We put heavy handling cells into foundries and forges, and our customers keep asking for an arm that sits up on a shelf beside the machine and works below it. I want our own: a shelf-mounted six-axis arm, 400 kg payload including the gripper, with 3.5 m reach from the swivel axis to the wrist centre. The load's centre can sit 150 mm beyond the tool face and 100 mm off its axis. It has to turn at least 130° each way, put the tool face 1.5 m below the shelf top pointing straight down, move its main axes at 70°/s or better, and come back to a place within 1 mm. The wrist gets wet with coolant and scale. Grippers need two air lines and a signal plug near the elbow.

The shelf plate is 1.5 m square and takes an arm of 4 tonnes at most, on top of its payload, with the cable plugs inside its edge. It isn't drilled yet, so the bolt pattern is yours. The tool face must follow ISO 9409-1-200-6-M12, because the grippers exist. Power comes from our own cabinet: 200 V three-phase, 12 kW.

We'll build 60 a year, and the first few go straight to two customers who are waiting. Aim for €75,000 to build, without the cabinet. The maker is an iron foundry with a machine shop behind it. They have no money for dies or other hard tooling, and two fitters with a hoist do the assembly, so nothing should need a bigger crew.

## Design

**What the load does to each joint**

The payload weighs 400 × 9.81 = 3.92 kN. With the bend joint 270 mm behind the tool face, the load's centre lies √(420² + 100²) = 432 mm from that joint, which makes 1.69 kN m. At the elbow, with the forearm level, the payload alone makes 3.92 × 2.58 = 10.1 kN m. These torques, more than speed, decide the layout.

**Decisions**

1. **Proportions.** The shoulder stands 250 mm ahead of the swivel and 950 mm above the shelf. The lower arm is 1,200 mm long and the forearm 2,150 mm, set 160 mm above the elbow. The long forearm hangs past the shelf's edge to reach the low work.

2. **Elbow driven from the shoulder through a parallelogram.** A motor and reducer at the elbow would weigh 45 + 101.5 = 146.5 kg and add 146.5 × 9.81 × 1.2 = 1.7 kN m at the shoulder. The elbow also needs a counterweight, and behind the elbow that would load the shoulder drive too. On a crank that turns about the shoulder axis it doesn't. About 510 kg of grey iron at 1.1 m gives 5.5 kN m, and crank and link add about 1 more. I estimate that this leaves the elbow drive 7.2 kN m, of 8.3 rated.

3. **Two spring balancers for the lower arm.** With the arm level, payload, wrist and forearm (about 880 kg at 1.2 m) ask 10.4 kN m, and the arm itself about 2 more. That exceeds the drive. Two balancers then pull 15.7 kN each on a 257 mm lever and return 8.1 kN m. The worst remainder, at middle lean, is an estimated 7.0 kN m. Gas cylinders would be slimmer, but they need charging and seals that hold pressure. Three nested coils have a rate of 14.0 + 11.9 + 6.7 = 32.6 N/mm, so the pull grows as the arm leans.

4. **Few kinds of drive.** The price aim settles this: one 48 N m motor serves swivel, shoulder and elbow, one 12 N m motor serves all three wrist axes, and shoulder and elbow share a type of reducer.

| Axis | Ratio | Rated, N m | Static need, N m |
|---|---|---|---|
| Swivel | 51 × 102/26 = 200 | 7,000 | none on a level shelf |
| Shoulder | 203.5 | 8,300 | about 7,000 |
| Elbow | 203.5 | 8,300 | about 7,200 |
| Roll, bend | 1.5 × 141 = 211.5 | 1,960 | about 1,820 |
| Flange | 1.5 × 2.5 × 31 = 116 | 830 | 3,924 × 0.1 = 392 |

 Roll and bend include about 130 N m for the hand's own weight. The swivel must accelerate: payload and wrist at full stretch have 400 × 3.92² + 150 × 3.50² = 8,000 kg m². The 17.5 kN m peak brings that to 80°/s in 0.6 s, but ends at 17.5 × 1.40 = 24 kW, so the 12 kW supply and the arm's own inertia lengthen it.

5. **Wrist motors behind the elbow.** Three motors weigh 42 kg. At the wrist they would add 42 × 9.81 × 2.15 = 0.89 kN m at the elbow and sit in the coolant. Instead they drive three concentric shafts through the forearm. The outer shaft has a ball bearing at mid-length and the inner two run in needle bearings, because such long shafts would otherwise whirl.

6. **A hollow swivel.** A cable loop outside the base would have to follow 300° of turning on a crowded shelf. The swivel motor therefore stands off centre, and the leads rise through a sleeve of 88.9 mm bore. They fill a quarter of it. The harness has no jacket there, nor over the elbow, so its strands bend and twist singly.

7. **The link's worst place is the open end of travel.** There its lever about the elbow shrinks from 446 to 160 mm. Payload and wrist give (400 × 2.58 + 150 × 2.12) × 9.81 / 0.160 = 83 kN; with the forearm's weight I count on 86 kN. The link bows round the hub, so bending governs. I estimate 69 MPa in ductile iron.

8. **An elbow fork that can't open.** The balancers hang outside the fork and would spread it and loosen the tapered bearings. An M20 rod through both hollow elbow stubs ties it: 500 N m gives 500 / (0.17 × 0.02) = 147 kN, or 600 MPa over 245 mm², under the 830 MPa proof stress of class 10.9.

9. **Forearm from tube.** A casting this slender would need a long, poorly supported core. A 190.5 × 7.94 mm steel tube sees about 8.5 kN m from payload and wrist at its rear weld, 43 MPa on 200 cm³. An aluminium extension joins it to the elbow casing. Fatigue at this weld, and in the link, must be worked out before release.

10. **Stops and sealing.** Urethane buffers stand 4 mm past the controller's limits for swivel, shoulder, parallelogram and the forearm's rise. With the forearm 30° above level, the counterweight would pass only about 13 mm over the connector plate and could crush a hand at the plugs. So the rise ends at 20°, where a dog on the crank comes up to a buffer on the head; that costs only height. The crank's tail is then the lowest part over the plate and clears it by 950 − 942 × sin 20° − 255 × cos 20° − 262 = 126 mm, or about 108 mm where the buffer touches. ISO 13854 asks 120 mm for an arm, so the dog must stop the crank sooner. A V-ring, O-rings, a card gasket and liquid gasket close the wrist.

**How the pieces are made**

- *Sand castings.* Head, lower arm, crank, link, elbow casing, wrist neck and bend housing are ductile iron; pedestal and counterweight are grey iron; the gear case is aluminium. Sixty a year pays for patterns but not dies, and welded boxes would cost more labour. Most machined faces carry 4 mm of stock, and most outside walls 1.2° of draft.
- *Turned pieces.* Heavily loaded pins and stubs are 42CrMo4 with ground seats. Covers are aluminium, with hardened washers under fully tightened screws.
- *Gears.* 16MnCr5, hobbed and case-hardened; the six mitre gears are bought.
- *Sheet.* Connector box, brackets, stub washers and gaskets are laser-cut.
- *Bought.* Motors with brakes and absolute encoders, cycloidal reducers with main bearings, bearings, seals and connectors.

**Assembly with two fitters and a hoist**

1. Bolt down the pedestal with ten M24. Fit connector box, swivel reducer and head.
2. Join crank and lower arm on the bench, lower them between the head's cheeks, and slide both reducers in from outside. Add motors and link.
3. Build the forearm with its nested shafts, hoist it into the fork, and fit stubs and link pin.
4. Build and run the wrist on the bench. It slides onto three keyed shafts and comes off the same way for service.
5. Bolt on the counterweight. Hang the balancers with jacking screws holding their length, secure each upper eye with its washer and retaining ring, fit the tie rod, then release the screws.
6. Lay the harness, fill with grease, and set the zeros at the witness marks.

In service, both balancers must be jacked before a tie nut is loosened. Forgetting that could throw a loaded balancer off its stub, so each stub runs on past the eye and carries a 3 mm washer and a retaining ring, which hold the eye without the nut.

**Check against the brief**

- **400 kg at the stated offset:** to be tested. Static torques stay within rating, but roll and bend use 93%, with the hand's weight guessed; it must be summed from the model first.
- **3.5 m reach:** met, 3,503 mm. The parallelogram meets its limit with the lower arm leaning 71° and the forearm dipping 15°: 250 + 1,200 × sin 71° + 2,150 × cos 15° + 160 × sin 15° = 3,503 mm. A forearm of 2,130 mm would miss by 17 mm.
- **130° each way:** met, 150°.
- **1.5 m below the shelf:** met, 1,886 mm with the tool pointing down.
- **70°/s:** to be tested. The drives are set for 80°/s, at 2,713 rpm on the shoulder motor. Its 7.5 kW at 48 N m mean 1,490 rpm, so its torque at speed must be checked on the maker's curve.
- **1 mm repeatability:** to be tested. Preloaded elbow and link bearings serve it.
- **Wet wrist:** sealed, to be tested.
- **Air and signals:** met, two G 3/8 ports and a socket on the elbow casing.
- **4 tonnes:** met, 3,600 kg without payload.
- **1.5 m shelf:** met. Feet reach 650 mm from the axis and plugs 691 mm. The ten M24 stand in pairs, 455 and 600 mm out, every 72°; the moment on the shelf must be worked out before it's drilled.
- **Tool face:** met. The rim is 250 mm across, as the standard has it; 300 mm would miss it. The six M12 on 200 mm, the 125 mm pilot and the 12 mm pin hole follow it too.
- **200 V, 12 kW:** voltage met; power missed if shoulder and elbow lift their worst loads together at 70°/s: (7.0 + 7.2) × 1.22 = 17 kW. The controller must share the 12 kW, and the speeds that this leaves must be worked out, then tested.
- **€75,000:** not costed; quotes must come in before release. Shared drives, coil springs and sand castings serve it.
- **No hard tooling:** met, the castings need only patterns and core boxes.
- **Two fitters and a hoist:** to be tested on the first arm.
- **First arms to waiting customers:** open; none may ship until the tests above are passed.

Weak spots that stay open:

- Harness strands may brush the elbow lever; their bow must be traced through the whole travel, looked at on the first arm, and moved or guarded if it touches.
- Heavy sections of head, lower arm, pedestal and counterweight may hold shrinkage voids, so the first castings get an ultrasound check.

design.py (build123d, millimetres) builds the pieces and their assembly, and ends with product, the parts list, where each made piece names the folder of its shop programs. Its other words: bodies: what moves as one, the first standing still; joins: how the copies of a body hold; joints: a tree, each at 0 in the pose drawn; stops: copies that meet at the end of a range; loops: pins that close a linkage; couples: gears, screws, belts and cables; springs: their two ends; cables: drawn only; order: each copy with the way it comes from, and how far; show: about six seconds of the product at work; stands: false if it is held, hung or bolted down; mounted: what a wall, door or bench holds; yearly: how many are made in a year; spec: the ratings, loads, sizes and flows of such a product; drives: what moves each axis; tools: tool points with their payload. Part 1 of 5:

FILE: design.py
"""Shelf-mounted six-axis arm, 400 kg payload, 3.5 m reach, with a parallelogram elbow drive."""

from functools import cache
from math import acos, atan2, cos, degrees, hypot, pi, radians, sin, sqrt, tan
from typing import NamedTuple

from build123d import *


class Bolts(NamedTuple):
    """A pattern of class 12.9 screws: thread, length, and their places on the joint face."""
    size: int
    length: int
    points: list

    def at(self, *faces):
        return [face * Pos(x, y) for face in faces for x, y in self.points]


def circle(count, d, start=0, skip=()):
    turns = [radians(start + 360 * k / count) for k in range(count) if k not in skip]
    return [(d / 2 * cos(a), d / 2 * sin(a)) for a in turns]


def corners(x, y):
    return [(x, y), (-x, y), (-x, -y), (x, -y)]


def across(side, x=0, y=0, z=0):
    """A face that looks out to one side (-1 near, 1 far), y from the middle plane."""
    return Pos(x, side * y, z) * Rot(-90 * side, 0, 0)


def along(way, x=0, y=0, z=0):
    """A face that looks along x (1 rearward, -1 forward)."""
    return Pos(x, y, z) * Rot(0, 90 * way, 0)


def under(z=0):
    return Pos(0, 0, z) * Rot(180, 0, 0)


# ---- Axes
SHOULDER = (-250, 950)  # x, z
ARM_L, FORE_DROP, FORE_L, HAND_L = 1200, 160, 2150, 270
LEVER = (435, -100)  # the link's pins, on crank and elbow casing alike
SWIVEL, LEAN, DIP = 102, 12.5, 54
SWIVEL_RANGE, LEAN_RANGE, DIP_RANGE = 150, (-32, 110), (-20, 99)
FOLD_RANGE = (-56, 52)  # dip less lean: besides each axis's own range, the controller keeps the parallelogram between these
STOP_GAP = 4  # every buffer stands this far clear at the controller's limit
NEAR, FAR = -1, 1
SIDES = (NEAR, FAR)

# ---- Shop sizes
PITCH = {3: 0.5, 4: 0.7, 5: 0.8, 6: 1, 8: 1.25, 10: 1.5, 12: 1.75, 16: 2, 20: 2.5, 24: 3}
TAP_DRILL = {3: 2.5, 4: 3.3, 5: 4.2, 6: 5, 8: 6.8, 10: 8.5, 12: 10.2, 16: 14, 20: 17.5, 24: 21}
CLEAR = {3: 3.4, 4: 4.5, 5: 5.5, 6: 6.6, 8: 9, 10: 11, 12: 13.5, 16: 17.5, 20: 22, 24: 26}
HEX_KEY = {3: 2.5, 4: 3, 5: 4, 6: 5, 8: 6, 10: 8, 12: 10, 16: 14, 20: 17}
HEAD_D = {3: 5.5, 4: 7, 5: 8.5, 6: 10, 8: 13, 10: 16, 12: 18, 16: 24, 20: 30}
SINK_D = {5: 10, 6: 11, 8: 15, 10: 18, 12: 20, 16: 26, 20: 33}
STOCK, DRAFT, LEAD_IN = 4, 1.2, 1  # on machined faces of castings; degrees; chamfer of seats and spigots
SLIP, TIGHT, SEAT = 0.04, 0.04, 0.012  # a spigot's play, a pin's interference, a journal's oversize in its bearing
CONE_FIT, PILOT_PLAY = 0.03, 0.12  # n6 under a roller bearing, H8/f8 on the forearm's flanges
CONE_SLIDE = 0.01  # g6 on the elbow's stubs and the lever's pin: their cones slide to their preload, and are clamped there
HOUSING_FIT, LIGHT_FIT = 0.04, 0.015  # round a pressed outer ring: P7, and M7 for the wrist's thin rings
SHEET, THICK_SHEET, SHIM, GASKET = 3.04, 4.76, 0.46, 0.5
BACKLASH = 0.15
DOWEL, DOWEL_FIT = (8, 20), 0.02  # tight by this in one piece, and free by as much in the other
DIAMOND = (7.95, 1.5, 6.4)  # the head of a pin beside a pilot: over its two lands, their width, and its size toward the pilot
KEY_PLAY = 0.1  # a keyway over the key of a motor or reducer, DIN 6885 D10; an end screw or retaining compound holds the gear tight
LOCK_WASHERS = {6: (6.4, 10, 0.7), 8: (8.4, 13, 0.8), 12: (13, 18, 1.1), 20: (21, 30, 1.5)}  # under screws with a short grip: bore, outside, thickness
HARD_WASHERS = {8: (8.4, 16, 1.6), 12: (13, 24, 2.5)}  # ISO 7089, 300 HV, so that the heads of fully tightened screws don't sink in: bore, outside, thickness
MARK = (4, 4)  # witness marks, diameter and depth: the two across a joint stand in line at its zero
GREASE, NIPPLE = (10, 1), 6  # plugs M10 x 1, nipples M6
CORD, CORD_GROOVE = 3, (4.2, 2.4)  # the reducers' O-rings, and the width and depth of their grooves
STRETCH, RUBBER_FIT = 0.97, 0.4  # a soft sleeve's bore over its post; a rubber rim's oversize in its seat

# ---- Bearings: bore, outside, width
B33013, C4015, B6007 = (65, 100, 27), (75, 115, 40), (35, 62, 14)
B6914, B6913, B6911, B6907, B6904 = (70, 100, 16), (65, 90, 13), (55, 80, 13), (35, 55, 10), (20, 37, 9)
CUP_W = 21  # outer ring of the tapered roller bearing
EYE_NEEDLE, TUBE_NEEDLE, SHAFT_NEEDLE, PINION_THRUST = (40, 50, 30), (38.1, 47.625, 19.05), (19.05, 25.4, 12.7), (20, 35, 3)
COVER_SEAL, ELBOW_SEAL, CASE_SEAL, SLEEVE_SEAL, EYE_SEAL = (60, 80, 10), (75, 100, 10), (70, 90, 10), (100, 130, 12), (40, 50, 4)
STUB_SEAL, HUB_CAP = (65, 90, 8), (160, 15)  # the lip seal behind each elbow bearing; a rubber-coated end cap


class Circlip(NamedTuple):
    """DIN 471 on a shaft, DIN 472 in a bore."""
    d: int
    thickness: float
    groove: tuple  # diameter, width
    back: float  # its radial width opposite the gap
    lug: tuple  # radial width, hole for the pliers
    land: float  # from the piece that it holds to the end of the shaft or bore


ANCHOR_CLIP = Circlip(50, 2, (47, 2.15), 5.1, (6.9, 2.5), 9)
STUB_CLIP = Circlip(40, 1.75, (37.5, 1.85), 4.4, (6, 2.5), 8)
STEADY_CLIP = Circlip(75, 2.5, (72, 2.65), 7, (8.4, 3), 8)
DISC_CLIP = Circlip(90, 3, (93.5, 3.15), 7.6, (8.6, 3.5), 9)


class Motor(NamedTuple):
    square: int
    lengths: tuple  # from the flange face to the ends of flange, frame, brake and encoder
    pilot: float
    shaft: tuple  # diameter, length
    key: tuple  # width, height above the axis
    screws: Bolts
    end_screw: Bolts
    washer: tuple  # DIN 440: bore, outside, thickness
    plug: tuple  # thread, diameter, height


MAIN_MOTOR = Motor(180, (20, 200, 250, 286), 114.3, (35, 60), (10, 20.5), Bolts(12, 40, circle(4, 200, 45)), Bolts(12, 30, [(0, 0)]), (13.5, 44, 4), (42, 58, 84))
WRIST_MOTOR = Motor(130, (16, 150, 188, 220), 110, (24, 50), (8, 15), Bolts(8, 30, circle(4, 145, 45)), Bolts(8, 25, [(0, 0)]), (9, 28, 3), (28, 36, 40))
ENCODER_PLUG = (20, 28, 44)


class Reducer(NamedTuple):
    """z runs from the output face into the unit."""
    carrier: tuple  # diameter, length
    spigot: tuple  # diameter, length
    body: tuple  # diameter, from, to
    flange: tuple  # diameter, from, to
    case_screws: Bolts
    output_screws: Bolts
    grip: int  # under the heads of the output screws
    input_d: int
    dowel: tuple  # its place on the output face
    o_ring: int = 0  # bore of the O-ring in the output face


S_REDUCER = Reducer((430, 175), (430, 0), (490, 14, 180), (570, 30, 60), Bolts(16, 55, circle(16, 530, 11.25)), Bolts(20, 90, circle(16, 380, skip=(0, 1, 15))), 60, 140, (-186, 37), 412)
L_REDUCER = Reducer((300, 143), (160, 8), (340, 3, 157), (394, 130, 157), Bolts(12, 65, circle(16, 368, 11.25)), Bolts(16, 150, circle(12, 230, 15)), 123, 44, (115, 0), 266)
R_REDUCER = Reducer((210, 95), (140, 6), (240, 4, 105), (296, 10, 30), Bolts(10, 40, circle(12, 274, 15)), Bolts(12, 100, circle(8, 172, 22.5)), 80, 60, (86, 0), 194)
B_REDUCER = Reducer((180, 56), (140, 5), (200, 3, 66), (240, 48, 66), Bolts(8, 45, circle(12, 221, 15)), Bolts(10, 60, circle(16, 158, skip=(0,))), 45, 50, (79, 0))
T_REDUCER = Reducer((140, 64), (70, 4), (168, 3, 72), (212, 47, 67), Bolts(8, 45, circle(8, 192, -90, skip=(0,))), Bolts(10, 25, circle(8, 104, 22.5)), 10, 36, (52, 0))
S_RATIO, L_RATIO, WRIST_RATIO, T_RATIO = 51, 203.5, 141, 31
O_RINGS = {"Swivel": (S_REDUCER.o_ring, CORD), "Hub": (L_REDUCER.o_ring, CORD), "Roll": (R_REDUCER.o_ring, CORD), "Bell": (235, CORD),
           "Sleeve": (96, 2), "Motor cover": (295, CORD), "Bend cover": (176, 2.5)}  # bore, cord
# liquid gasket seals the swivel and wrist motors' flanges, the bend reducer's carrier, and the heads of the draw screws and the swivel's output screws


class Connector(NamedTuple):
    """A rectangular heavy-duty connector that stands upright on the plate."""
    x: int
    length: int  # of the hood
    holes: list
    code: int  # where its coding rib stands: no hood fits another's socket
    cable: int


CONNECTORS = {"Controller": Connector(10, 120, corners(16, 65), 30, 26), "Elbow": Connector(57, 120, corners(16, 65), -15, 26),
              "Signal": Connector(104, 94, corners(16, 51.5), 0, 18)}  # sizes 24 B, 24 B and 16 B
SOCKET_SCREW = Bolts(4, 8, [(0, 0)])
CONNECTOR_W, CONNECTOR_FLANGE, CONNECTOR_H, CONNECTOR_BACK, PLUG_H = 43, 4, 29, 20, 92

# ---- Pedestal; its connector box faces -y
DRUM_D, DRUM_H, DRUM_WALL, DRUM_TOP = 752, 225, 30, 40
FOOT_R, FOOT_W, FOOT_H, FOOT_ANGLES, VALLEY_R = 650, 130, 40, (-54, 18, 90, 162, 234), 392
ANCHOR_R, ANCHOR_D, JACK_R, JACK_L = (455, 600), 26, 530, 60  # for ten M24 anchor bolts
LOCATOR_D, LOCATOR_AT = 16, (JACK_R, 40)  # two reamed holes for the shelf's locating pins
HOOD_W, HOOD_Y, HOOD_H, HOOD_WALL = 434, -425, 176, 24
HOOD_CREST, HOOD_STEP = (140, 221), (-172, -378, 200)  # half width and top; x, y and top
BOX_Y, BOX_DEPTH, BOX_WINDOW = -565, 200, (250, 112, 108)  # window: width, height, its centre above the floor
PLATE_W, PLATE_Z = 295, (12, 262)
BOX_SCREWS = Bolts(6, 16, [(0, -35), (0, 35)])
BOX_SCREW_AT = (-398, 108)
LID_SCREWS = Bolts(6, 16, [(x, -404) for x in (-200, -160, 160, 200)])
PLATE_SCREWS = Bolts(5, 10, corners(137, 50))
SOCKETS = [(-36, 40), (-95, 10)]  # user signals, field bus
AIR_PORTS, AIR_THREAD = [(-80, -32), (-40, -32)], (16.662, 1.337)  # G 3/8
SOCKET_THREAD, SOCKET_HOLE, SOCKET_L = (25, 1.5), 25.5, 30
BOX_SOCKETS = [(-183, 125), (-183, 75)]
EARTH_SCREW, EARTH_AT, EARTH_LUG, BOX_CLEAT_Y = Bolts(6, 14, [(0, 0)]), (150, -470), (14, 24, 1.5), -447
BOARD = (100, 60, 1.6)
BOARD_SCREWS, BOARD_PLUGS = Bolts(3, 6, corners(45, 25)), [(-25, 12), (25, 0)]
BATTERY_SCREWS = Bolts(3, 6, [(-35, 0), (35, 0)])
BOARD_AT, STANDOFF_L = (-492, 108), 12
RING_D, RING_T = (690, 764), 19.05
RING_SCREWS = Bolts(6, 30, circle(6, 722, 30))
STOP_R, SWIVEL_POST, BUMPER = 315, (40, 34, 46), (56, 46)  # two posts (diameter, depth, height) in urethane sleeves
DOG = (44, 70, 234)  # under the head, to meet them: width, length, underside
STOP_ANGLE = SWIVEL_RANGE + degrees((DOG[1] / 2 + BUMPER[0] / 2 + STOP_GAP) / STOP_R)
DRAIN_ANGLE, DRAIN_Z, DRAIN_R, DRAIN_ELBOW = 192, 208, (170, 300), (14, 20)  # a hose leads the reducer's spent grease to the plug on the drum

# ---- Turning head, in the product's own frame
HEAD_Z, HEAD_WALL = 255, 24
BOWL = [(402, HEAD_Z, 0), (482, 338, 120), (562, 515, 300), (610, 740, 0)]  # radius, height, blend
TUB = [(-452, 0, 0), (-420, -398, 40), (-20, -484, 1400), (366, -404, 120), (424, 0, 0)]
DECK = [(-520, 575, 0), (-362, 704, 60), (0, 716, 0)]  # y, z
TROUGH_Y, CHEEK_Y, CHEEK_R = 220, 345, 206
CHEEK = [(-405, 640, 0), (-400, 930, 0), (-170, 1092, 120), (90, 1068, 300), (512, 1164, 176), (614, 830, 150), (380, 790, 40), (325, 640, 0)]
CHEEK_ROOM = [(-376, 600, 0), (-374, 900, 0), (-160, 1064, 90), (90, 1044, 320), (495, 1136, 152), (582, 848, 126), (362, 811, 64), (288, 600, 0)]
EAR, EAR_BOSS, EAR_THREAD = (395, 935), (96, 12), 16
CHEEK_PADS = [[(-35, 1012, 8), (26, 1012, 8), (26, 1056, 8), (-35, 1062, 8)], [(160, 1000, 20), (335, 985, 30), (335, 1085, 30), (160, 1055, 20)]]
CORE_WINDOWS = [(-180, 500, 190), (150, 520, 190), (330, 930, 130)]  # x, z, diameter, in the trough's walls
REAR_GAP = [(200, 304, 0), (352, 304, 0), (396, 245, 0), (700, 245, 0), (700, 800, 0), (200, 800, 0)]  # for the crank
LUG, LUG_R, LUG_Y = (-320, 1198), 46, (292, 349)
LUG_PLAY = 1.5  # between the lug's cast inner face and the groove of the anchor pin's circlip
EYE_AT, EYE_SEAT = (-600, 328), 750
BRACKET = [(-400, 565, 0), (-655, 650, 15), (-655, 735, 0), (-400, 735, 0)]
LEAD_HOLE = (-318, 560, 60)  # x, z, diameter: where a shoulder motor's leads enter the head
S_FACE, S_RECESS, S_BOSS, S_PAD = 285, (700, 279), (440, 345), (184, 365)  # the reducer's face; width and height of the others
S_MODULE, S_TEETH, S_MOTOR_ANGLE = 2.5, (26, 102), 195
S_CENTRES = S_MODULE * sum(S_TEETH) / 2
S_GEAR_ROOM, S_WHEEL_Z, S_KEY = (316, 322), (290, 318), (16, 74)
SLEEVE, SLEEVE_FLANGE = (100, 88.9, 245), (132, 8)  # outside, bore, length under its flange
SLEEVE_SCREWS, SLEEVE_GROOVE = Bolts(5, 16, circle(4, 117, 45)), (96.8, -14, -11.15)
S_FILL = (-120, 0)  # the filling plug over the swivel gears
COVER_RIM, COVER_H, COVER_D = 16, 28, 330
COVER_PLUGS, COVER_GROOVE = circle(2, 280, 90), (295.2, -7, -2.85)  # the O-ring's groove: diameter, from, to
DRAW_SCREW, INPUT_L = Bolts(12, 80, [(0, 0)]), 120  # holds a shoulder reducer's input gear on its motor
BUFFER_DISC, BUFFER_PLATE = (60, 22), 5  # the shoulder's two buffers, the crank's and the link's
BUMPER_SCREW = Bolts(8, 20, [(0, 0)])
STOP_Y, STOP_W, STOP_BEAM = 38, 66, [(-430, 630), (-385, 630), (-410, 694), (-430, 694)]  # their block on the trough's front wall
TROUGH_CLEATS = [(95, 800), (330, 810)]  # x, z: they hold the harness where it rises, and where its loop hangs down

# ---- Lower arm: z along it, x to its rear; rows are z, front, rear, half width
ARM_ROWS = [(100, -158, 150, 211), (200, -140, 135, 211), (300, -138, 122, 190), (400, -150, 115, 152), (500, -155, 110, 138),
            (600, -141, 98, 143), (700, -116, 77, 157), (800, -89, 61, 170), (900, -69, 61, 175), (1000, -61, 63, 174),
            (1100, -58, 60, 172), (1190, -50, 50, 170)]
ARM_ROOM = [(100, -130, 122, 165), (200, -114, 109, 178), (300, -112, 96, 138), (400, -124, 89, 84), (500, -129, 84, 80),
            (600, -115, 72, 80), (700, -90, 52, 80), (800, -64, 37, 80), (900, -44, 37, 80)]
ARM_EDGE, ARM_WALL = 24, 25
HUB_R, HUB_Y, HUB_SPLIT, HUB_PLATES = 200, 215, 70, (50, 34)
HUB_FLAT = 165  # the hub's rear is flat, to pass the link
STOP_PAD, STOP_PAD_Y = (-165, 160, 235), 105  # meets the forward buffer: its face, lower and upper edge; its far side
ARM_DOG, ARM_DOG_SHAPE = (-63, 243), [(185, 0), (275, 0, 4), (275, 26, 8), (175, 80)]  # meets the rear buffer: angle, radius
CRANK_DOG, CRANK_STOP_Y = LEAN_RANGE[0] + ARM_DOG[0] - DIP_RANGE[0], 141  # a dog of the same shape ends the forearm's rise: its angle, and its buffer beside the arm's rear one
STEADY_Y, STEADY_BOSS = (32, 72), (170, 22)  # the crank's inner bearing, and its boss (diameter, inner end)
POCKET_Y = 105
NEAR_POCKET = [(-105, 385, 55), (72, 385, 55), (72, 560, 200), (36, 805, 35), (-58, 805, 35), (-124, 540, 300)]
FAR_POCKET = [(-104, 100, 0), (260, 100, 0), (260, 640, 0), (78, 520, 30), (36, 805, 35), (-58, 805, 35), (-122, 540, 300)]
FORK_Y, CROTCH, BOSS_R, BOSS_Y = 120, 945, 61, 335
HARNESS_D, HARNESS_X = 38, -15
HARNESS_LIFT = HARNESS_D / 2 + 0.5  # its centre over the wall that a cleat holds it to
HARNESS_Y = -POCKET_Y - HARNESS_LIFT
HARNESS_SLOT, HARNESS_INLET = (400, 190, 52), (135, -112, 245)  # slot: z, length, width
CLEAT_Z, CLEAT_H = (520, 760), 48
CLEAT_SCREWS = Bolts(6, 60, [(-28, 0), (28, 0)])
STUB_D, STUB_FLANGE = 75, (118, 11)
STUB_NOSE = (2, 6)  # the lead-in for the inner seal's lip: depth, length
STUB_CAP_SEAT = 2  # the journal's end centres its cap in a recess this deep
STUB_CAP_Y = SHEET + STUB_CLIP.land - STUB_CAP_SEAT  # the cap stands this far out, past the washer and circlip that hold the eye without the tie nut
STUB_SCREWS = Bolts(8, 25, circle(6, 98))
TIE_D, TIE_L = 20, 870  # class 10.9, nuts class 10 at 500 N m: through both stubs, it keeps the balancers from spreading the fork

# ---- Crank, link and counterweight: x along the forearm, to the rear
CRANK_Y, CRANK_WALL = (75, 205), 28
CRANK_LEDGE, STEADY_PIN = (134, 153, 205), (80, 92, 10)  # ledge: from, to, radius; pin: shank, head and its height
CRANK = [(-20, 185, 0), (20, -185, 0), (520, -186, 90), (700, -20, 80), (790, 12, 12), (790, -195, 12), (872, -195, 12),
         (935, -258, 12), (985, -236, 0), (985, 118, 0)]
CRANK_POCKETS = [[(162, 142, 8), (250, 0, 200), (146, -157, 8), (352, -157, 20), (352, -18, 80), (518, -18, 80), (518, -150, 10),
                  (684, 5, 100), (762, 34, 20), (762, 104, 20)],
                 [(830, 98, 20), (830, -167, 20), (888, -167, 30), (938, -208, 8), (938, 92, 20)]]
WEIGHT_X, WEIGHT_Y = 985, 550
WEIGHT = [(WEIGHT_X - 6, 116, 24), (WEIGHT_X - 6, -194, 24), (1029, -259, 24), (1327, -105, 26), (1182, 103, 40), (1062, 134, 40)]
WEIGHT_SLOTS = (15, 70, 22)  # count, pitch, width: cored from behind to keep the iron under 60 thick
WEIGHT_SLOT = [(1033, 66, 20), (1033, -165, 20), (1056, -188, 10), (1290, -68, 0), (1330, -40, 0), (1230, 100, 0), (1150, 56, 40), (1066, 80, 20)]
WEIGHT_SCREWS, WEIGHT_GRIP = Bolts(20, 220, [(-z, y) for z in (-90, -20, 50) for y in (105, 175)]), 192
WEIGHT_KEEL, KEEL_Y = [(988, -190, 16), (1032, -282, 18), (1126, -203, 16), (1040, -170, 16)], 420
WEIGHT_RELIEF = [(960, -225, 0), (1080, -156, 12), (1160, -295, 0), (1040, -364, 0)]  # passes over the connector plate when the forearm is highest
RELIEF_Y = 325  # its half length
WEIGHT_HOLES = Bolts(12, 20, [(1100, 23), (1175, -32), (1029, -29), (1032, -102)])  # tapped in both ends, for lifting
LINK_EYE, LINK_Y, LINK_T = 70, 42, 76
LINK = [(-44, 38, 0), (12, 170, 250), (27, 300, 500), (27, 570, 700), (-8, 780, 900), (-56, 1180, 0),
        (62, 1180, 0), (108, 900, 900), (138, 450, 800), (116, 190, 400), (58, -22, 0)]
PIN_D, PIN_Y, PIN_BOSS = 65, 45, (136, 48, 140)  # PIN_Y: the faces that clamp the link's bearings; boss: diameter, from, to
CONE_SPACER = (80, 8)  # between the cones of an eye, faced to suit for 0.03 of preload
CONE_Y = CONE_SPACER[1] / 2
COLLAR_Y = CONE_Y + B33013[2]
CAP = (86, 10)
CAP_SCREWS = Bolts(10, 25, circle(3, 38))
LUG_PIN_D, LEVER_R, LEVER_PAD, LEVER_Y = 90, 70, 116, (115, 135)  # the lever's outer faces, far and near
BIG_CAP = (124, 10)
BIG_CAP_SCREWS = Bolts(16, 35, circle(3, 60, 30))

# ---- Balancers: z from the head's lug up to the elbow, which is 0
BALANCER_Y = 375
BARREL_D, BARREL_WALL, BARREL_Z = 215.9, 6.35, (-824, -100)
BARREL_ID = BARREL_D - 2 * BARREL_WALL
BARREL_RING, BARREL_CAP = (236, 36), 14
BARREL_SCREWS = Bolts(8, 30, circle(8, 219.5, 22.5))
EYE_R, EYE_W, EYE_L, EYE_SHANK = 42, 38, 62, 56
STUD_D, STUD_L = 24, 46
ROD_D, PISTON_Z, PISTON_T = 38.1, -148, 16
PISTON_SCREW = Bolts(20, 50, [(0, 0)])
# nested right, left and right-handed, they pull 8.7 kN at the shortest pin spacing and 18.6 kN at the longest
SPRINGS = [(190, 18, 15, 1000), (148, 15, 18.5, 930), (106, 11, 26, 920)]  # outside, wire, active coils, free length
JACK_HOLES = Bolts(12, 26, circle(2, 150))  # vents; two long screws in them set the pin spacing when a balancer is hung or taken off
BUSH = (48, 50)
ANCHOR_PIN_D, EYE_CAP = 50, (66, 8)
EYE_CAP_SCREWS = Bolts(6, 20, circle(3, 22))

# ---- Elbow casing and forearm: rows are x, top, bottom, half width, top radius, bottom radius
CASING_ROWS = [(-268, 263, 57, 103, 94, 94), (-180, 273, -12, 110, 98, 70), (-92, 280, -62, 112, 98, 45), (-4, 286, -86, 112, 90, 36),
               (84, 291, -92, 112, 62, 34), (172, 294, -80, 112, 42, 32), (260, 295, -48, 112, 36, 32), (348, 295, -22, 112, 34, 32), (436, 295, -14, 112, 34, 32)]
CASING_Y, CASING_WALL, CASING_X = 115, 15, (-292, 460)
ELBOW_BOSS, ELBOW_SEAT_Y = 140, 72
NIPPLE_RIB = (12, -100, 100)  # across the belly: half width, underside, and the y of the elbow bearings' nipples
TOP_BOSS = (-157, 40, 312)  # x, diameter, top
BUFFER_AT, BUFFER_TILT, BUFFER = (-155, -72, -66), 35, (70, 68)  # a urethane sleeve on a steel post
ELBOW_POST, BUFFER_BOSS = (50, 60), (82, 72)  # diameter and depth of each
BUFFER_WEB, BUFFER_WEB_Y = [(-232, 48), (-186, -44), (-150, -30), (-150, 20)], (-40, -92)
COLLAR_D, EXTENSION_D, EXTENSION_L, EXTENSION_BORE = 216, 208, 440, 146.05
COLLAR_T, COLLAR_POCKET = 32, (92, 100, 76)  # pocket: width, length, floor from the axis
COLLAR_SCREWS, COLLAR_WASHER = Bolts(12, 60, [circle(1, 184, 90 * k + a)[0] for k in range(4) for a in (-15.5, 0, 15.5)]), HARD_WASHERS[12]
COLLAR_PILOT, COLLAR_L = (160, 6), 150
DISC_T, DISC_FIT, DISC_Z = 22, 0.09, 20  # the two discs round the roll shaft: thickness, interference, and where the bell's one sits
DISC_HUB = 110  # round the groove of the middle bearing's circlip
TUBE_D, TUBE_WALL = 190.5, 7.94
BELL_D, BELL_L, BELL_X = 300, 135, 355  # BELL_X: its face, behind the wrist centre
BELL_CONE, BELL_PLUG_ANGLES, BELL_GROOVE_Z = (16, 66), (0, -90), 40
TUBE_L = FORE_L + CASING_X[0] - EXTENSION_L - COLLAR_L - BELL_L - BELL_X
TUBE_BOSSES, TUBE_BOSS = (-978, -1503, -1600), (32, 14)
GEAR_CASE_X, GEAR_CASE_WALL, CASING_FLANGE = 565, 21, 26
MOTOR_TAP, MOTOR_DRILL = 16, 18  # depths of the wrist motors' screw holes, which stay blind over the greased room
WRIST_MODULE, WRIST_TEETH = 2.5, (40, 60)
WRIST_CENTRES = WRIST_MODULE * sum(WRIST_TEETH) / 2
MOTOR_ANGLES = (180, 300, 60)  # roll on top, bend on the near side, flange on the far side
LOBES = [(-244, -80, 26), (-244, 80, 26), (-24, 80, 25), (-24, 190, 16), (146, 190, 16), (146, -190, 16), (-24, -190, 16), (-24, -80, 25)]  # down, across
CASE_SCREWS = Bolts(8, 120, [(-222, -58), (-222, 58), (-9, 175), (-9, -175), (131, 175), (131, -175), (131, 0)])
CASE_DOWELS = [(-190, 67), (132, -45)]
WHEEL_X, WHEEL_W = (468, 494, 520), 18
PINION_X, PINION_HUB = (466, 557), 48
TUBES = [(57.15, 4.76), (38.1, 6.35), (19.05, 0)]  # roll, bend and flange shafts: outside, wall
SHAFT_X = [(-1713, 469), (-1940, 499), (-1966, 552)]
SHAFT_KEYS = [(8, 5, 32), (8, 5, 22), (5, 5, 16)]  # width, height, length
SHAFT_LEAD = 0.5  # the ground chamfer on their ends
# with these needle bearings and the roll shaft's middle bearing, no span whirls under 5000 rpm; the shafts run at 2100 at most
# the needles run on the two inner shafts, which are sold induction-hardened to 60 HRC and ground
STEADY_X, MID_SLEEVE_L = ((-1130, -330), (-1935, -1300, -700, -100)), 40
BRACKET_X, BRACKET_TOP, BRACKET_Y = 70, 392, 75
BRACKET_SCREWS = Bolts(6, 16, [(112, 215), (112, 75)])
CLIP_T, CLIP_X = 1.5, 30  # the harness clip, under the bracket's upper screw
BRACKET_PORTS = [(-55, 345), (0, 345), (45, 345)]  # y, z: the user socket and the two air ports
TIE_BAR = (-105, 195, 268, 292)  # from y, to y, and its edges above the forearm's axis

# ---- Wrist: the neck has x toward the elbow; the hand has its flange at -z
NECK_X, NECK_STEPS, NECK_D = 325, ((252, 275), (204, 250)), 132
BARREL_R, NECK_Y, NECK_FLANGE, NECK_ROOM = 86, (66, 64), (210, 24), (140, 50)
NECK_BEARINGS, SPACER_BORE, SLEEVE_BORE = (78, 235), 73.025, 23
NECK_PLUG = (127, -43)  # angle round the barrel, y
V_RING, V_GROOVE, V_TRACK = (100, 116, 9), (120, 7), 128  # seals the bend joint's near side: hub, lip, height; groove's outside and depth
COUPLING = (32, 160, 206)  # diameter, from, to: the flange shaft slides into it, so the wrist comes off as one unit
B_MITRE, T_MITRE = (3, 30, 20, 40, 60, 34, 58), (2, 25, 11, 19.08, 32, 18, 36)  # module, teeth, face, bore, hub, front and back from the apex
B_KEY, T_KEY, THRUST_WASHER = (10, 8, 18), (5, 5, 14), (19.2, 32, 1.95)
HAND_Y, HAND_NEAR, HAND_FAR, HAND_DISC = 68, 148, 112, 146
DISC_RECESS = (240, 4)
HAND_BOTTOM, HAND_R, HAND_BOX = -162, 108, (85, 157)
HAND_ROOF = [(-130, -159, 0), (-50, -110, 20), (50, -110, 20), (130, -159, 0)]
SIDE_COVER = [(-64, -126, 6), (64, -126, 6), (85, -88, 20), (85, 58, 20), (48, 96, 20), (-48, 96, 20), (-85, 58, 20), (-85, -88, 20)]
SIDE_COVER_T, SIDE_POCKET_Y = 9.53, 76
SIDE_SCREWS = Bolts(6, 20, [(-58, -115), (58, -115), (-75, 45), (75, 45), (-38, 86), (38, 86)])
SIDE_PLUG, BEND_RIM, BEND_GROOVE = (0, -25), 10, (176.1, -6, -2.85)
SPUR_MODULE, SPUR_TEETH, SPUR_Z, SPUR_BORE, SPUR_KEY = 2, (32, 80), (-161, -147), 25, (8, 15.5)
UPRIGHT_Y = SPUR_MODULE * sum(SPUR_TEETH) / 2
UPRIGHT_BEARINGS, PINION_GAP = (-56, -138), 0.2  # the gap: between the upright shaft and the thrust bearing that backs it up
MITRE_SCREW, MITRE_WASHER = Bolts(6, 16, [(0, 0)]), (6.6, 22, 2)
TRUNNION_FLANGE = (88, 7)
TRUNNION_SCREWS = Bolts(6, 14, circle(3, 72, 90))
GEAR_PLATE_T = 14
GEAR_PLATE_SCREWS = Bolts(8, 25, [(-68, -141), (68, -141)])
PLATE_DOWELS = circle(2, 196, -22.5)
PLATE_PLUG = -45  # angle round the upright shaft of the plug that fills the spur gears' room and the flange reducer
TOOL_D, TOOL_T, TOOL_PILOT, TOOL_DOWEL = 250, 27, (125, 6), 12  # ISO 9409-1-200-6-M12
TOOL_RIM, TOOL_CONE = 20, (240, 192, 44)  # cone: diameters at its foot and top, height
TOOL_HOLES = Bolts(12, 0, circle(6, 200, 30))


# ---- Drawing aids
def flat(points, plane=Plane.XY, inset=0):
    """A sketch through corners (u, v, radius), drawn inset from them."""
    spots = [Vector(p[0], p[1]) for p in points]
    if sum(a.cross(b).Z for a, b in zip(spots, spots[1:] + spots[:1])) < 0:
        spots, points = spots[::-1], points[::-1]
    rim = []
    for before, here, after, point in zip(spots[-1:] + spots, spots, spots[1:] + spots[:1], points):
        a, b = (here - before).normalized(), (after - here).normalized()
        turn = atan2(a.cross(b).Z, a.dot(b))
        inward = Vector(-(a + b).Y, (a + b).X).normalized()
        here += inward * (inset / cos(turn / 2))
        convex = 1 if turn > 0 else -1
        r = max(point[2] - inset * convex, 3) if point[2:] and point[2] else 0
        leg = r * tan(abs(turn) / 2)
        rim.append((here - a * leg, here + inward * (convex * r * (1 / cos(turn / 2) - 1)), here + b * leg))
    with BuildSketch(plane) as sketch:
        with BuildLine():
            for (start, middle, end), following in zip(rim, rim[1:] + rim[:1]):
                if (end - start).length > 1e-6:
                    ThreePointArc(start, middle, end)
                if (following[0] - end).length > 1e-6:
                    Line(end, following[0])
        make_face()
    return sketch.sketch


def mirrored(half, axis=1):
    """The whole outline of a half whose ends lie on the mirror line."""
    other = [(p[0], -p[1], p[2]) if axis else (-p[0], p[1], p[2]) for p in reversed(half) if p[axis]]
    return half + other


def half_section(start, outside, inside=(), edge=LEAD_IN):
    """Half the section of a turned piece from steps (diameter, up to z), with its outer corners chamfered."""
    def steps(rows):
        return [(d / 2, z) for (d, end), begin in zip(rows, [start] + [row[1] for row in rows]) for z in (begin, end)]
    points = [Vector(p) for p in steps(outside) + steps(inside or [(0, outside[-1][1])])[::-1]]
    rim = []
    for before, here, after in zip(points[-1:] + points, points, points[1:] + points[:1]):
        a, b = here - before, after - here
        size = min(edge, 0.3 * a.length, 0.3 * b.length)
        rim += [here - a.normalized() * size, here + b.normalized() * size] if here.X and size > 0.25 and a.cross(b).Z > 0 else [here]
    return flat([(p.X, p.Y) for p in rim], Plane.XZ)


def turned(start, outside, inside=(), edge=LEAD_IN):
    with BuildPart() as blank:
        revolve(half_section(start, outside, inside, edge), Axis.Z)
    return blank.part


def slab(points, y0, y1, edge=0, draft=DRAFT):
    """A cast wall with this outline in x and z, drafted from y0 toward y1, where its edge is rounded."""
    way = 1 if y1 > y0 else -1
    plane = Plane((0, y0, 0), (1, 0, 0), (0, way, 0))
    outline, depth = [(p[0], -way * p[1], *p[2:]) for p in points], abs(y1 - y0)
    with BuildPart() as wall:
        if draft:
            loft([flat(outline, plane), flat(outline, plane.offset(depth), depth * tan(radians(draft)))], ruled=True)
        else:
            extrude(flat(outline, plane), depth)
        if edge:
            fillet(wall.edges().group_by(Axis.Y)[-1 if way > 0 else 0], edge)
    return wall.part


def boss(d, height, edge=0, draft=DRAFT):
    """A drafted round boss that stands on z = 0."""
    with BuildPart() as cone:
        revolve(flat([(0, 0), (d / 2, 0), (d / 2 - height * tan(radians(draft)), height, edge), (0, height)], Plane.XZ), Axis.Z)
    return cone.part


def block(x, y, z):
    """A box between three pairs of limits."""
    return Solid.make_box(*(abs(b - a) for a, b in (x, y, z)), Plane((min(x), min(y), min(z))))


def put(shape, places=(Location(),), mode=Mode.ADD):
    add([shape.moved(place) for place in places], mode=mode)


def cut(shape, places=(Location(),)):
    put(shape, places, Mode.SUBTRACT)


def bore(places, *steps, above=0, lead=0):
    """Round steps (diameter, depth) down from each face, with a lead-in; above clears what stands over the face."""
    rim = [(0, above), (steps[0][0] / 2 + lead, above)] + [(steps[0][0] / 2 + lead, 0)] * bool(above and lead)
    rim += [(steps[0][0] / 2, -lead)] * bool(lead)
    for (d, depth), following in zip(steps, (*steps[1:], (0, 0))):
        rim += [(d / 2, -depth), (following[0] / 2, -depth)]
    with BuildPart(mode=Mode.PRIVATE) as tool:
        revolve(flat(rim, Plane.XZ), Axis.Z)
    cut(tool.part, places)


def tap(places, size, depth, above=0):
    """Blind tapped holes; the drill goes two pitches deeper."""
    bore(places, (size, depth), (TAP_DRILL[size], depth + 2 * PITCH[size]), above=above)


def spot_face(places, d, height=STOCK + 2):
    """Takes the stock off a cast face."""
    cut(Solid.make_cylinder(d / 2, height), places)


def dowel_holes(places, fit):
    """Reamed for half a dowel; the drill goes a little deeper."""
    bore(places, (DOWEL[0] + fit, DOWEL[1] / 2 + 1), (DOWEL[0] - 0.2, DOWEL[1] / 2 + 3))


def drill(places, d, depth, above=0):
    """Blind holes that end in the drill's point."""
    with BuildPart(mode=Mode.PRIVATE) as tool:
        revolve(flat([(0, above), (d / 2, above), (d / 2, -depth), (0, -depth - d / 2 / tan(radians(59)))], Plane.XZ), Axis.Z)
    cut(tool.part, places)


def mark(places):
    drill(places, *MARK, above=2)


def side_view(frame, *points):
    """A frame's points (x, z), as corners in the x and z of the link that carries it."""
    return [(p.X, p.Z) for p in ((frame * Pos(x, 0, z)).position for x, z in points)]


def key_shape(width, height, length):
    """A round-ended key that lies along z about z = 0, its underside at x = 0."""
    with BuildPart() as key:
        with BuildSketch(Plane.YZ):
            SlotOverall(length, width, rotation=90)
        extrude(amount=height)
    return key.part


def key_floor(d, key):
    """How far from the axis a key's seat lies: 2.3 of it stands out of the shaft."""
    return d / 2 + 2.3 - key[1]


def groove(d, start, end):
    cut(turned(start, [(d + 10, end)], [(d, end)], 0))


def clip_groove(clip, face, way):
    """A circlip's groove (diameter, from, to) that starts at a face and runs this way along z."""
    return clip.groove[0], *sorted((face, face + way * clip.groove[1]))


def keyway(width, top, z0, z1):
    cut(block((0, top), (-width / 2, width / 2), (z0, z1)))


def teeth(module, count, z, hole=0):
    """The outline of a spur gear with 20 degree involute teeth and a gap on +x."""
    pitch = module * count / 2
    base, root, tip = pitch * cos(radians(20)), pitch - 1.25 * module, pitch + module

    def flank(r):
        roll = acos(min(base / r, 1))
        return (pi * module / 4 + BACKLASH / 2) / pitch + tan(roll) - roll - tan(radians(20)) + radians(20)

    foot = root + 0.36 * module
    side = [(root, flank(foot) - 0.3 * module / root), (root + 0.1 * module, flank(foot) - 0.1 * module / root),
            (foot, flank(foot)), (pitch, flank(pitch)), (tip, flank(tip))]
    step = 2 * pi / count
    tooth = [*side, (tip, step / 2), *((r, step - a) for r, a in reversed(side)), (root, step)]
    points = [(r * cos(a + k * step), r * sin(a + k * step)) for k in range(count) for r, a in tooth]
    arcs = [Edge.make_three_point_arc(points[i], points[i + 1], points[(i + 2) % len(points)]) for i in range(0, len(points), 2)]
    return Pos(0, 0, z) * Face(Wire(arcs), [Wire.make_circle(hole / 2)] if hole else None)


# ---- Base
FEET = [Rot(0, 0, angle) for angle in FOOT_ANGLES]
BOX_SIDES = [along(way, way * HOOD_W / 2, *BOX_SCREW_AT) * Rot(0, 0, 90) for way in SIDES]
PLATE_FACE = across(NEAR, 0, -BOX_Y, BOX_WINDOW[2])
BOX_SOCKET_FACES = [across(NEAR, x, -BOX_Y, z) for x, z in BOX_SOCKETS]
BATTERY_WALL, BOARD_WALL = (along(-way, way * (HOOD_W / 2 + SHEET), *BOARD_AT) * Rot(0, 0, 90) for way in SIDES)
DRUM_FACE = Pos(0, 0, DRUM_H)
SWIVEL_STOPS = [Rot(0, 0, 90 + way * STOP_ANGLE) * Pos(STOP_R, 0, DRUM_H) for way in SIDES]
LOCATORS = [FEET[k] * Pos(LOCATOR_AT[0], way * LOCATOR_AT[1]) * under() for k, way in ((1, 1), (3, -1))]
EARTH_SEAT, BOX_CLEAT = Pos(*EARTH_AT, FOOT_H - 1), Pos(CONNECTORS["Elbow"].x, BOX_CLEAT_Y, FOOT_H)


def on_drum(angle, z):
    """A face on the drum's drafted side."""
    return Rot(0, 0, angle) * Pos(DRUM_D / 2 - (z - 20) * tan(radians(DRAFT)), 0, z) * Rot(0, 90 - DRAFT, 0)


DRAIN_PLUG, DRUM_MARK = on_drum(DRAIN_ANGLE, DRAIN_Z), on_drum(90, DRAIN_Z)
DRAIN_INLET = Rot(0, 0, DRAIN_ANGLE) * Pos(DRAIN_R[1], 0) * under(DRUM_H - DRUM_TOP)
DRAIN_WAYS = (DRUM_D / 2 - DRAIN_R[1], DRAIN_Z - DRUM_H + DRUM_TOP + 2)  # the depths of the two holes that meet


@cache
def pedestal_casting():
    star = []
    for foot in FEET:
        tips = [(foot * Pos(FOOT_R, way * FOOT_W / 2)).position for way in SIDES]
        valley = (foot * Rot(0, 0, 36) * Pos(VALLEY_R, 0)).position
        star += [(p.X, p.Y, 45) for p in tips] + [(valley.X, valley.Y, 200)]
    hood = (-HOOD_W / 2, HOOD_W / 2)
    inside = DRUM_D / 2 - DRUM_WALL
    with BuildPart() as casting:
        # no valley between the rear feet: the plate runs on under the connector box
        extrude(flat(star[:-1], Plane.XY.offset(-STOCK)), FOOT_H + STOCK, taper=3)
        add(block(hood, (HOOD_Y, -250), (FOOT_H - 10, HOOD_H)))
        crest = [(x, y + HOOD_Y + 75, 12) for x, y in corners(HOOD_CREST[0], 75)]
        extrude(flat(crest, Plane.XY.offset(HOOD_H)), HOOD_CREST[1] - HOOD_H, taper=3)
        step = [(HOOD_STEP[0], HOOD_STEP[1], 6), (-100, HOOD_STEP[1]), (-100, -300), (HOOD_STEP[0], -300)]
        extrude(flat(step, Plane.XY.offset(HOOD_H)), HOOD_STEP[2] - HOOD_H, taper=3)
        cut(block((hood[0] + HOOD_WALL, hood[1] - HOOD_WALL), (HOOD_Y, -250), (FOOT_H, HOOD_H - HOOD_WALL)))
        extrude(flat(crest, Plane.XY.offset(FOOT_H + 1), HOOD_WALL), HOOD_CREST[1] - HOOD_WALL - FOOT_H - 1, mode=Mode.SUBTRACT)
        put(boss(DRUM_D, DRUM_H + STOCK - 20), [Pos(0, 0, 20)])
        room = [(0, -10), (inside, -10), (inside - 4, DRUM_H - DRUM_TOP, 25), (S_REDUCER.body[0] / 2 - STOCK, DRUM_H - DRUM_TOP),
                (S_REDUCER.body[0] / 2 - STOCK, DRUM_H + 10), (0, DRUM_H + 10)]
        revolve(flat(room, Plane.XZ), Axis.Z, mode=Mode.SUBTRACT)
        add(slab([(x, 90 + z, 25) for x, z in corners(110, 48)], -300, -390, draft=0), mode=Mode.SUBTRACT)  # cable window
    return casting.part


def make_pedestal():
    with BuildPart() as pedestal:
        add(pedestal_casting())
        spot_face([under(), DRUM_FACE], 3 * FOOT_R)
        bore([DRUM_FACE], (S_REDUCER.body[0], DRUM_TOP + 2), lead=LEAD_IN)
        tap(S_REDUCER.case_screws.at(DRUM_FACE), 16, 28)
        tap(RING_SCREWS.at(DRUM_FACE), 6, 14)
        bore(SWIVEL_STOPS, SWIVEL_POST[:2], lead=LEAD_IN)
        bore([foot * Pos(r, 0, FOOT_H) for foot in FEET for r in ANCHOR_R], (50, 2), (ANCHOR_D, FOOT_H))
        bore([foot * Pos(JACK_R, 0, FOOT_H) for foot in FEET], (20, FOOT_H))  # tapped M20, for levelling
        bore(LOCATORS, (LOCATOR_D, FOOT_H))
        spot_face([EARTH_SEAT], 50)
        tap(BOX_SCREWS.at(*BOX_SIDES) + LID_SCREWS.at(Pos(0, 0, HOOD_H)) + CLEAT_SCREWS.at(BOX_CLEAT) + [EARTH_SEAT], 6, 15)
        for face, depth in zip((DRAIN_PLUG, DRAIN_INLET), DRAIN_WAYS):
            bore([face], (GREASE[0], 12))
            drill([face], GREASE[0] - GREASE[1], depth)
        mark([DRUM_MARK])
    return pedestal.part


def stop_post(d, depth, height):
    """Pressed to the floor of its hole; z = 0 is the face that it stands on."""
    return turned(-depth, [(d + TIGHT, height)])


def make_swivel_post():
    return stop_post(*SWIVEL_POST)


def make_box_wall():
    out, rear = HOOD_W / 2 + SHEET, BOX_Y + BOX_DEPTH
    path = [(-out, rear), (-out, BOX_Y, 2 * SHEET), (out, BOX_Y, 2 * SHEET), (out, rear), (out - SHEET, rear),
            (out - SHEET, BOX_Y + SHEET, SHEET + 1e-6), (SHEET - out, BOX_Y + SHEET, SHEET + 1e-6), (SHEET - out, rear)]
    with BuildPart() as wall:
        extrude(flat(path, Plane.XY.offset(FOOT_H)), HOOD_H - FOOT_H)
        with BuildSketch(Plane(PLATE_FACE)):
            RectangleRounded(*BOX_WINDOW[:2], 8)
        extrude(amount=-SHEET, mode=Mode.SUBTRACT)
        bore(PLATE_SCREWS.at(PLATE_FACE), (5, SHEET))
        bore(BOX_SOCKET_FACES, (SOCKET_HOLE, SHEET))
        bore(BOX_SCREWS.at(*BOX_SIDES), (CLEAR[6], 0.5), above=SHEET)
        bore(BOARD_SCREWS.at(BOARD_WALL) + BATTERY_SCREWS.at(BATTERY_WALL), (4.2, 0.5), above=SHEET)
    return wall.part


def make_box_lid():
    out, notch, rear = HOOD_W / 2 + SHEET, HOOD_CREST[0] + 3, HOOD_STEP[1] - 3
    half = [(0, BOX_Y, 0), (out, BOX_Y, 6), (out, rear, 6), (notch, rear, 6), (notch, HOOD_Y - 3, 6), (0, HOOD_Y - 3, 0)]
    with BuildPart() as lid:
        extrude(flat(mirrored(half, 0)), SHEET)
        bore(LID_SCREWS.at(Pos(0, 0, SHEET)), (CLEAR[6], SHEET))
    return lid.part


def make_connector_plate():
    face = Pos(0, 0, THICK_SHEET)
    with BuildPart() as plate:
        extrude(flat([(x * PLATE_W / 2, PLATE_Z[y > 0] - BOX_WINDOW[2], 4) for x, y in corners(1, 1)]), THICK_SHEET)
        bore(PLATE_SCREWS.at(face), (CLEAR[5], THICK_SHEET))
        bore([face * Pos(p) for p in SOCKETS + AIR_PORTS], (SOCKET_HOLE, THICK_SHEET))
        for connector in CONNECTORS.values():
            with BuildSketch(Plane.XY.shift_origin((connector.x, 0, 0))):
                RectangleRounded(CONNECTOR_W - 8, connector.length - 12, 3)
            extrude(amount=THICK_SHEET, mode=Mode.SUBTRACT)
            bore([face * Pos(connector.x + x, y) for x, y in connector.holes], (SOCKET_SCREW.size, THICK_SHEET))
    return plate.part


def make_battery_board():
    with BuildPart() as board:
        with BuildSketch():
            Rectangle(*BOARD[:2])
            with Locations(*BOARD_SCREWS.points):
                Circle(1.6, mode=Mode.SUBTRACT)
        extrude(amount=BOARD[2])
    return board.part


def make_swivel_ring():
    with BuildPart() as ring:
        with BuildSketch():
            Circle(RING_D[1] / 2)
            Circle(RING_D[0] / 2, mode=Mode.SUBTRACT)
        extrude(amount=RING_T)
        bore(RING_SCREWS.at(Pos(0, 0, RING_T)), (CLEAR[6], RING_T))
    return ring.part


# ---- Turning head
S_DRIVE = Rot(0, 0, S_MOTOR_ANGLE)
S_MOTOR_SEAT = S_DRIVE * Pos(S_CENTRES, 0, S_PAD[1])
S_BOSS_FACE = S_DRIVE * Pos(0, 0, S_BOSS[1])
CHEEK_FACES = [across(side, SHOULDER[0], CHEEK_Y, SHOULDER[1]) for side in SIDES]
LUG_FACES = [across(side, LUG[0], LUG_Y[1], LUG[1]) for side in SIDES]
EYE_SEATS = [Pos(EYE_AT[0], side * EYE_AT[1], EYE_SEAT) for side in SIDES]
S_OUTPUT, S_FILL_SEAT = S_DRIVE * under(S_FACE), S_BOSS_FACE * Pos(S_FILL)
EAR_FACES = [across(side, EAR[0], CHEEK_Y - 3 + EAR_BOSS[1], EAR[1]) for side in SIDES]
HEAD_CLEATS = [across(FAR, x, -TROUGH_Y, z) for x, z in TROUGH_CLEATS]
BOWL_SLOPE = degrees(atan2(BOWL[1][0] - BOWL[0][0], BOWL[1][1] - BOWL[0][1]))

HEAD_MARKS = [Pos(-BOWL[0][0], 0, HEAD_Z) * Rot(0, -90 - BOWL_SLOPE, 0) * Pos(12, 0),
              *[along(-1, SHOULDER[0] - CHEEK_R - 2.5, side * (TROUGH_Y + 12), SHOULDER[1]) for side in SIDES]]


def arm_at(lean):
    return Pos(SHOULDER[0], 0, SHOULDER[1]) * Rot(0, -lean, 0)


BUFFER_ROOM = BUFFER_DISC[1] + STOP_GAP
SHOULDER_STOPS = [arm_at(LEAN_RANGE[1]) * along(1, STOP_PAD[0] - BUFFER_ROOM, STOP_Y, (STOP_PAD[1] + STOP_PAD[2]) / 2),
                  arm_at(LEAN_RANGE[0] + ARM_DOG[0]) * Pos(ARM_DOG[1], STOP_Y, -BUFFER_ROOM)]
HEAD_STOPS = [*SHOULDER_STOPS, Pos(0, CRANK_STOP_Y - STOP_Y, 0) * SHOULDER_STOPS[1]]  # the third one stops the crank


def tub(inset):
    """The head's bowl, cut to its plan and its sloping deck."""
    with BuildPart() as bowl:
        rim = [(-100, HEAD_Z), *BOWL, (-100, BOWL[-1][1])]
        revolve(flat(rim, Plane.XZ, inset) & flat([(0, 0), (900, 0), (900, 900), (0, 900)], Plane.XZ), Axis.Z)
        extrude(flat(mirrored(TUB), inset=inset), 900, mode=Mode.INTERSECT)
        extrude(flat(mirrored([(DECK[0][0], 0, 0), *DECK], 0), Plane.YZ, inset), 700, both=True, mode=Mode.INTERSECT)
    return bowl.part


def stop_block(y):
    seats = [corner for stop in SHOULDER_STOPS for corner in side_view(stop, (-STOP_W / 2, 0), (STOP_W / 2, 0))]
    outline = [*STOP_BEAM[:2], *seats[:1:-1], (seats[2][0] - 24, seats[2][1]), *seats[1::-1], STOP_BEAM[3]]
    return slab(outline, y - STOP_W / 2, y + STOP_W / 2, draft=0)


@cache
def head_room():
    """The hollow of the head: the trough between the cheeks, and a box under and inside each cheek."""
    wall = (TROUGH_Y, TROUGH_Y + HEAD_WALL)
    with BuildPart() as room:
        add(tub(HEAD_WALL))
        cut(block((-700, 700), (-700, 700), (0, S_RECESS[1] + HEAD_WALL + 1)))
        for side, face in zip(SIDES, CHEEK_FACES):
            add(slab(CHEEK_ROOM, side * wall[1], side * (CHEEK_Y - HEAD_WALL - 4), draft=0))
            cut(block((-700, 700), (side * wall[0], side * wall[1]), (0, 1400)))
            bore([face], (2 * CHEEK_R - 8, CHEEK_Y - wall[0]), above=10)
            put(Solid.make_cylinder(L_REDUCER.body[0] / 2 - STOCK, CHEEK_Y + 10), [across(side, SHOULDER[0], 0, SHOULDER[1])])
            put(Solid.make_cylinder(LEAD_HOLE[2] / 2, 100), [across(side, LEAD_HOLE[0], 370, LEAD_HOLE[1])])
            for x, z, d in CORE_WINDOWS:
                put(Solid.make_cylinder(d / 2, HEAD_WALL + 10), [across(side, x, wall[0] - 5, z)])
        add(slab([(-422, 620), (700, 620), (700, 1400), (-500, 1400), (-500, 725), (-422, 725)], -TROUGH_Y, TROUGH_Y, draft=0))
        add(slab(REAR_GAP, -TROUGH_Y, TROUGH_Y, draft=0))
        cut(boss(S_BOSS[0], S_BOSS[1] + STOCK - S_FACE), [Pos(0, 0, S_FACE)])
        extrude(flat([(x, y, 14) for x, y in corners(S_PAD[0] / 2, S_PAD[0] / 2)], Plane(S_MOTOR_SEAT).offset(STOCK)), -80, mode=Mode.SUBTRACT)
        # the shoulder's two buffers sit on one block and the crank's on another; a beam ties them to both walls
        cut(slab(STOP_BEAM, -wall[1], wall[1], draft=0))
        for y in (STOP_Y, CRANK_STOP_Y):
            cut(stop_block(y))
    return room.part


@cache
def head_body():
    lug = [(LUG[0] - 85, 1100), (LUG[0] - 45, LUG[1] + LUG_R, LUG_R), (LUG[0] + 48, LUG[1] + LUG_R, LUG_R), (LUG[0] + 75, 1120)]
    shelf = [(-400, 700), (-668, 708, 10), (-668, 742, 10), (-400, 742)]
    with BuildPart() as body:
        add(tub(0))
        for side in SIDES:
            add(slab(CHEEK, side * (TROUGH_Y - 10), side * (CHEEK_Y - 3), 16))
            put(boss(2 * CHEEK_R + 6, CHEEK_Y + STOCK - TROUGH_Y + 10), [across(side, SHOULDER[0], TROUGH_Y - 10, SHOULDER[1])])
            put(boss(EAR_BOSS[0], EAR_BOSS[1] + 5, 6, 8), [across(side, EAR[0], CHEEK_Y - 8, EAR[1])])
            add([slab(pad, side * (CHEEK_Y - 20), side * (CHEEK_Y + 3), 5, 8) for pad in CHEEK_PADS])
            add(slab(lug, side * LUG_Y[0], side * (LUG_Y[1] + STOCK)))
            add(slab(BRACKET, side * (EYE_AT[1] - 16), side * (EYE_AT[1] + 16), 6))
            add(slab(shelf, side * (EYE_AT[1] - 34), side * (EYE_AT[1] + 34), 5))
        put(boss(58, 20, 0, 2), [seat * Pos(0, 0, -20) for seat in EYE_SEATS])
        add([stop_block(y) for y in (STOP_Y, CRANK_STOP_Y)])
    return body.part


@cache
def head_casting():
    with BuildPart() as casting:
        add(head_body())
        cut(head_room())
        # underside: the recess over the reducer with the swivel's stop dog, and the room for the gears
        recess = [(S_BOSS[0] / 2 + 6, 240), (S_RECESS[0] / 2, 240), (S_RECESS[0] / 2, S_RECESS[1], 8), (S_BOSS[0] / 2 + 6, S_RECESS[1])]
        revolve(flat(recess, Plane.XZ), Axis.Z, mode=Mode.SUBTRACT)
        bore([under(240)], (S_BOSS[0] + 20, S_RECESS[1] - 240), (S_GEAR_ROOM[0], S_GEAR_ROOM[1] - 240), (SLEEVE[0] - 2 * STOCK, 130))
        bore([S_DRIVE * Pos(S_CENTRES, 0) * under(240)], (84, 140))
        add(block((-STOP_R - DOG[0] / 2, -STOP_R + DOG[0] / 2), (-DOG[1] / 2, DOG[1] / 2), (DOG[2], S_RECESS[1] + 5)))
    return casting.part


def make_turning_head():
    with BuildPart() as head:
        add(head_casting())
        bore([under(S_RECESS[1])], (S_REDUCER.carrier[0], S_FACE - S_RECESS[1]), lead=LEAD_IN)
        spot_face([S_MOTOR_SEAT], 1.5 * S_PAD[0])
        spot_face([S_BOSS_FACE], SLEEVE_FLANGE[0] + 2)
        spot_face([*S_REDUCER.output_screws.at(S_BOSS_FACE), S_FILL_SEAT], SINK_D[20])
        bore([S_FILL_SEAT], (GREASE[0], 12), (GREASE[0] - GREASE[1], S_BOSS[1] - S_GEAR_ROOM[1]))
        dowel_holes([S_OUTPUT * Pos(S_REDUCER.dowel)], -DOWEL_FIT)
        bore([S_MOTOR_SEAT], (MAIN_MOTOR.pilot, 8), lead=LEAD_IN)
        tap(MAIN_MOTOR.screws.at(S_MOTOR_SEAT), 12, 24)
        bore(S_REDUCER.output_screws.at(S_BOSS_FACE), (CLEAR[20], S_REDUCER.grip))
        bore([S_BOSS_FACE], (SLEEVE[0], 30), lead=LEAD_IN)
        tap(SLEEVE_SCREWS.at(S_BOSS_FACE), 5, 11)
        spot_face(CHEEK_FACES, 2 * CHEEK_R + 6)
        bore(CHEEK_FACES, (L_REDUCER.body[0], CHEEK_Y - TROUGH_Y), lead=LEAD_IN)
        tap(L_REDUCER.case_screws.at(*CHEEK_FACES), 12, 26)
        for side in SIDES:
            cut(block((LUG[0] - 120, LUG[0] + 120), (side * LUG_Y[1], side * (LUG_Y[1] + 6)), (1090, 1260)))
            bore([across(side, LUG[0], LUG_Y[1], LUG[1])], (ANCHOR_PIN_D, LUG_Y[1] - LUG_Y[0]), lead=LEAD_IN)
        tap(EYE_SEATS, 24, 42)
        tap(EAR_FACES, EAR_THREAD, 20)
        tap(HEAD_STOPS, BUMPER_SCREW.size, 18)
        tap(CLEAT_SCREWS.at(*HEAD_CLEATS), 6, 15)
        mark(HEAD_MARKS)
    return head.part


def make_cable_sleeve():
    """Its lower end is hardened and ground for the lip seal."""
    with BuildPart() as sleeve:
        revolve(half_section(-SLEEVE[2], [(SLEEVE[0] - SLIP, 0), SLEEVE_FLANGE], [(SLEEVE[1], SLEEVE_FLANGE[1])]), Axis.Z)
        groove(*SLEEVE_GROOVE)
        bore(SLEEVE_SCREWS.at(Pos(0, 0, SLEEVE_FLANGE[1])), (CLEAR[5], SLEEVE_FLANGE[1]))
    return sleeve.part
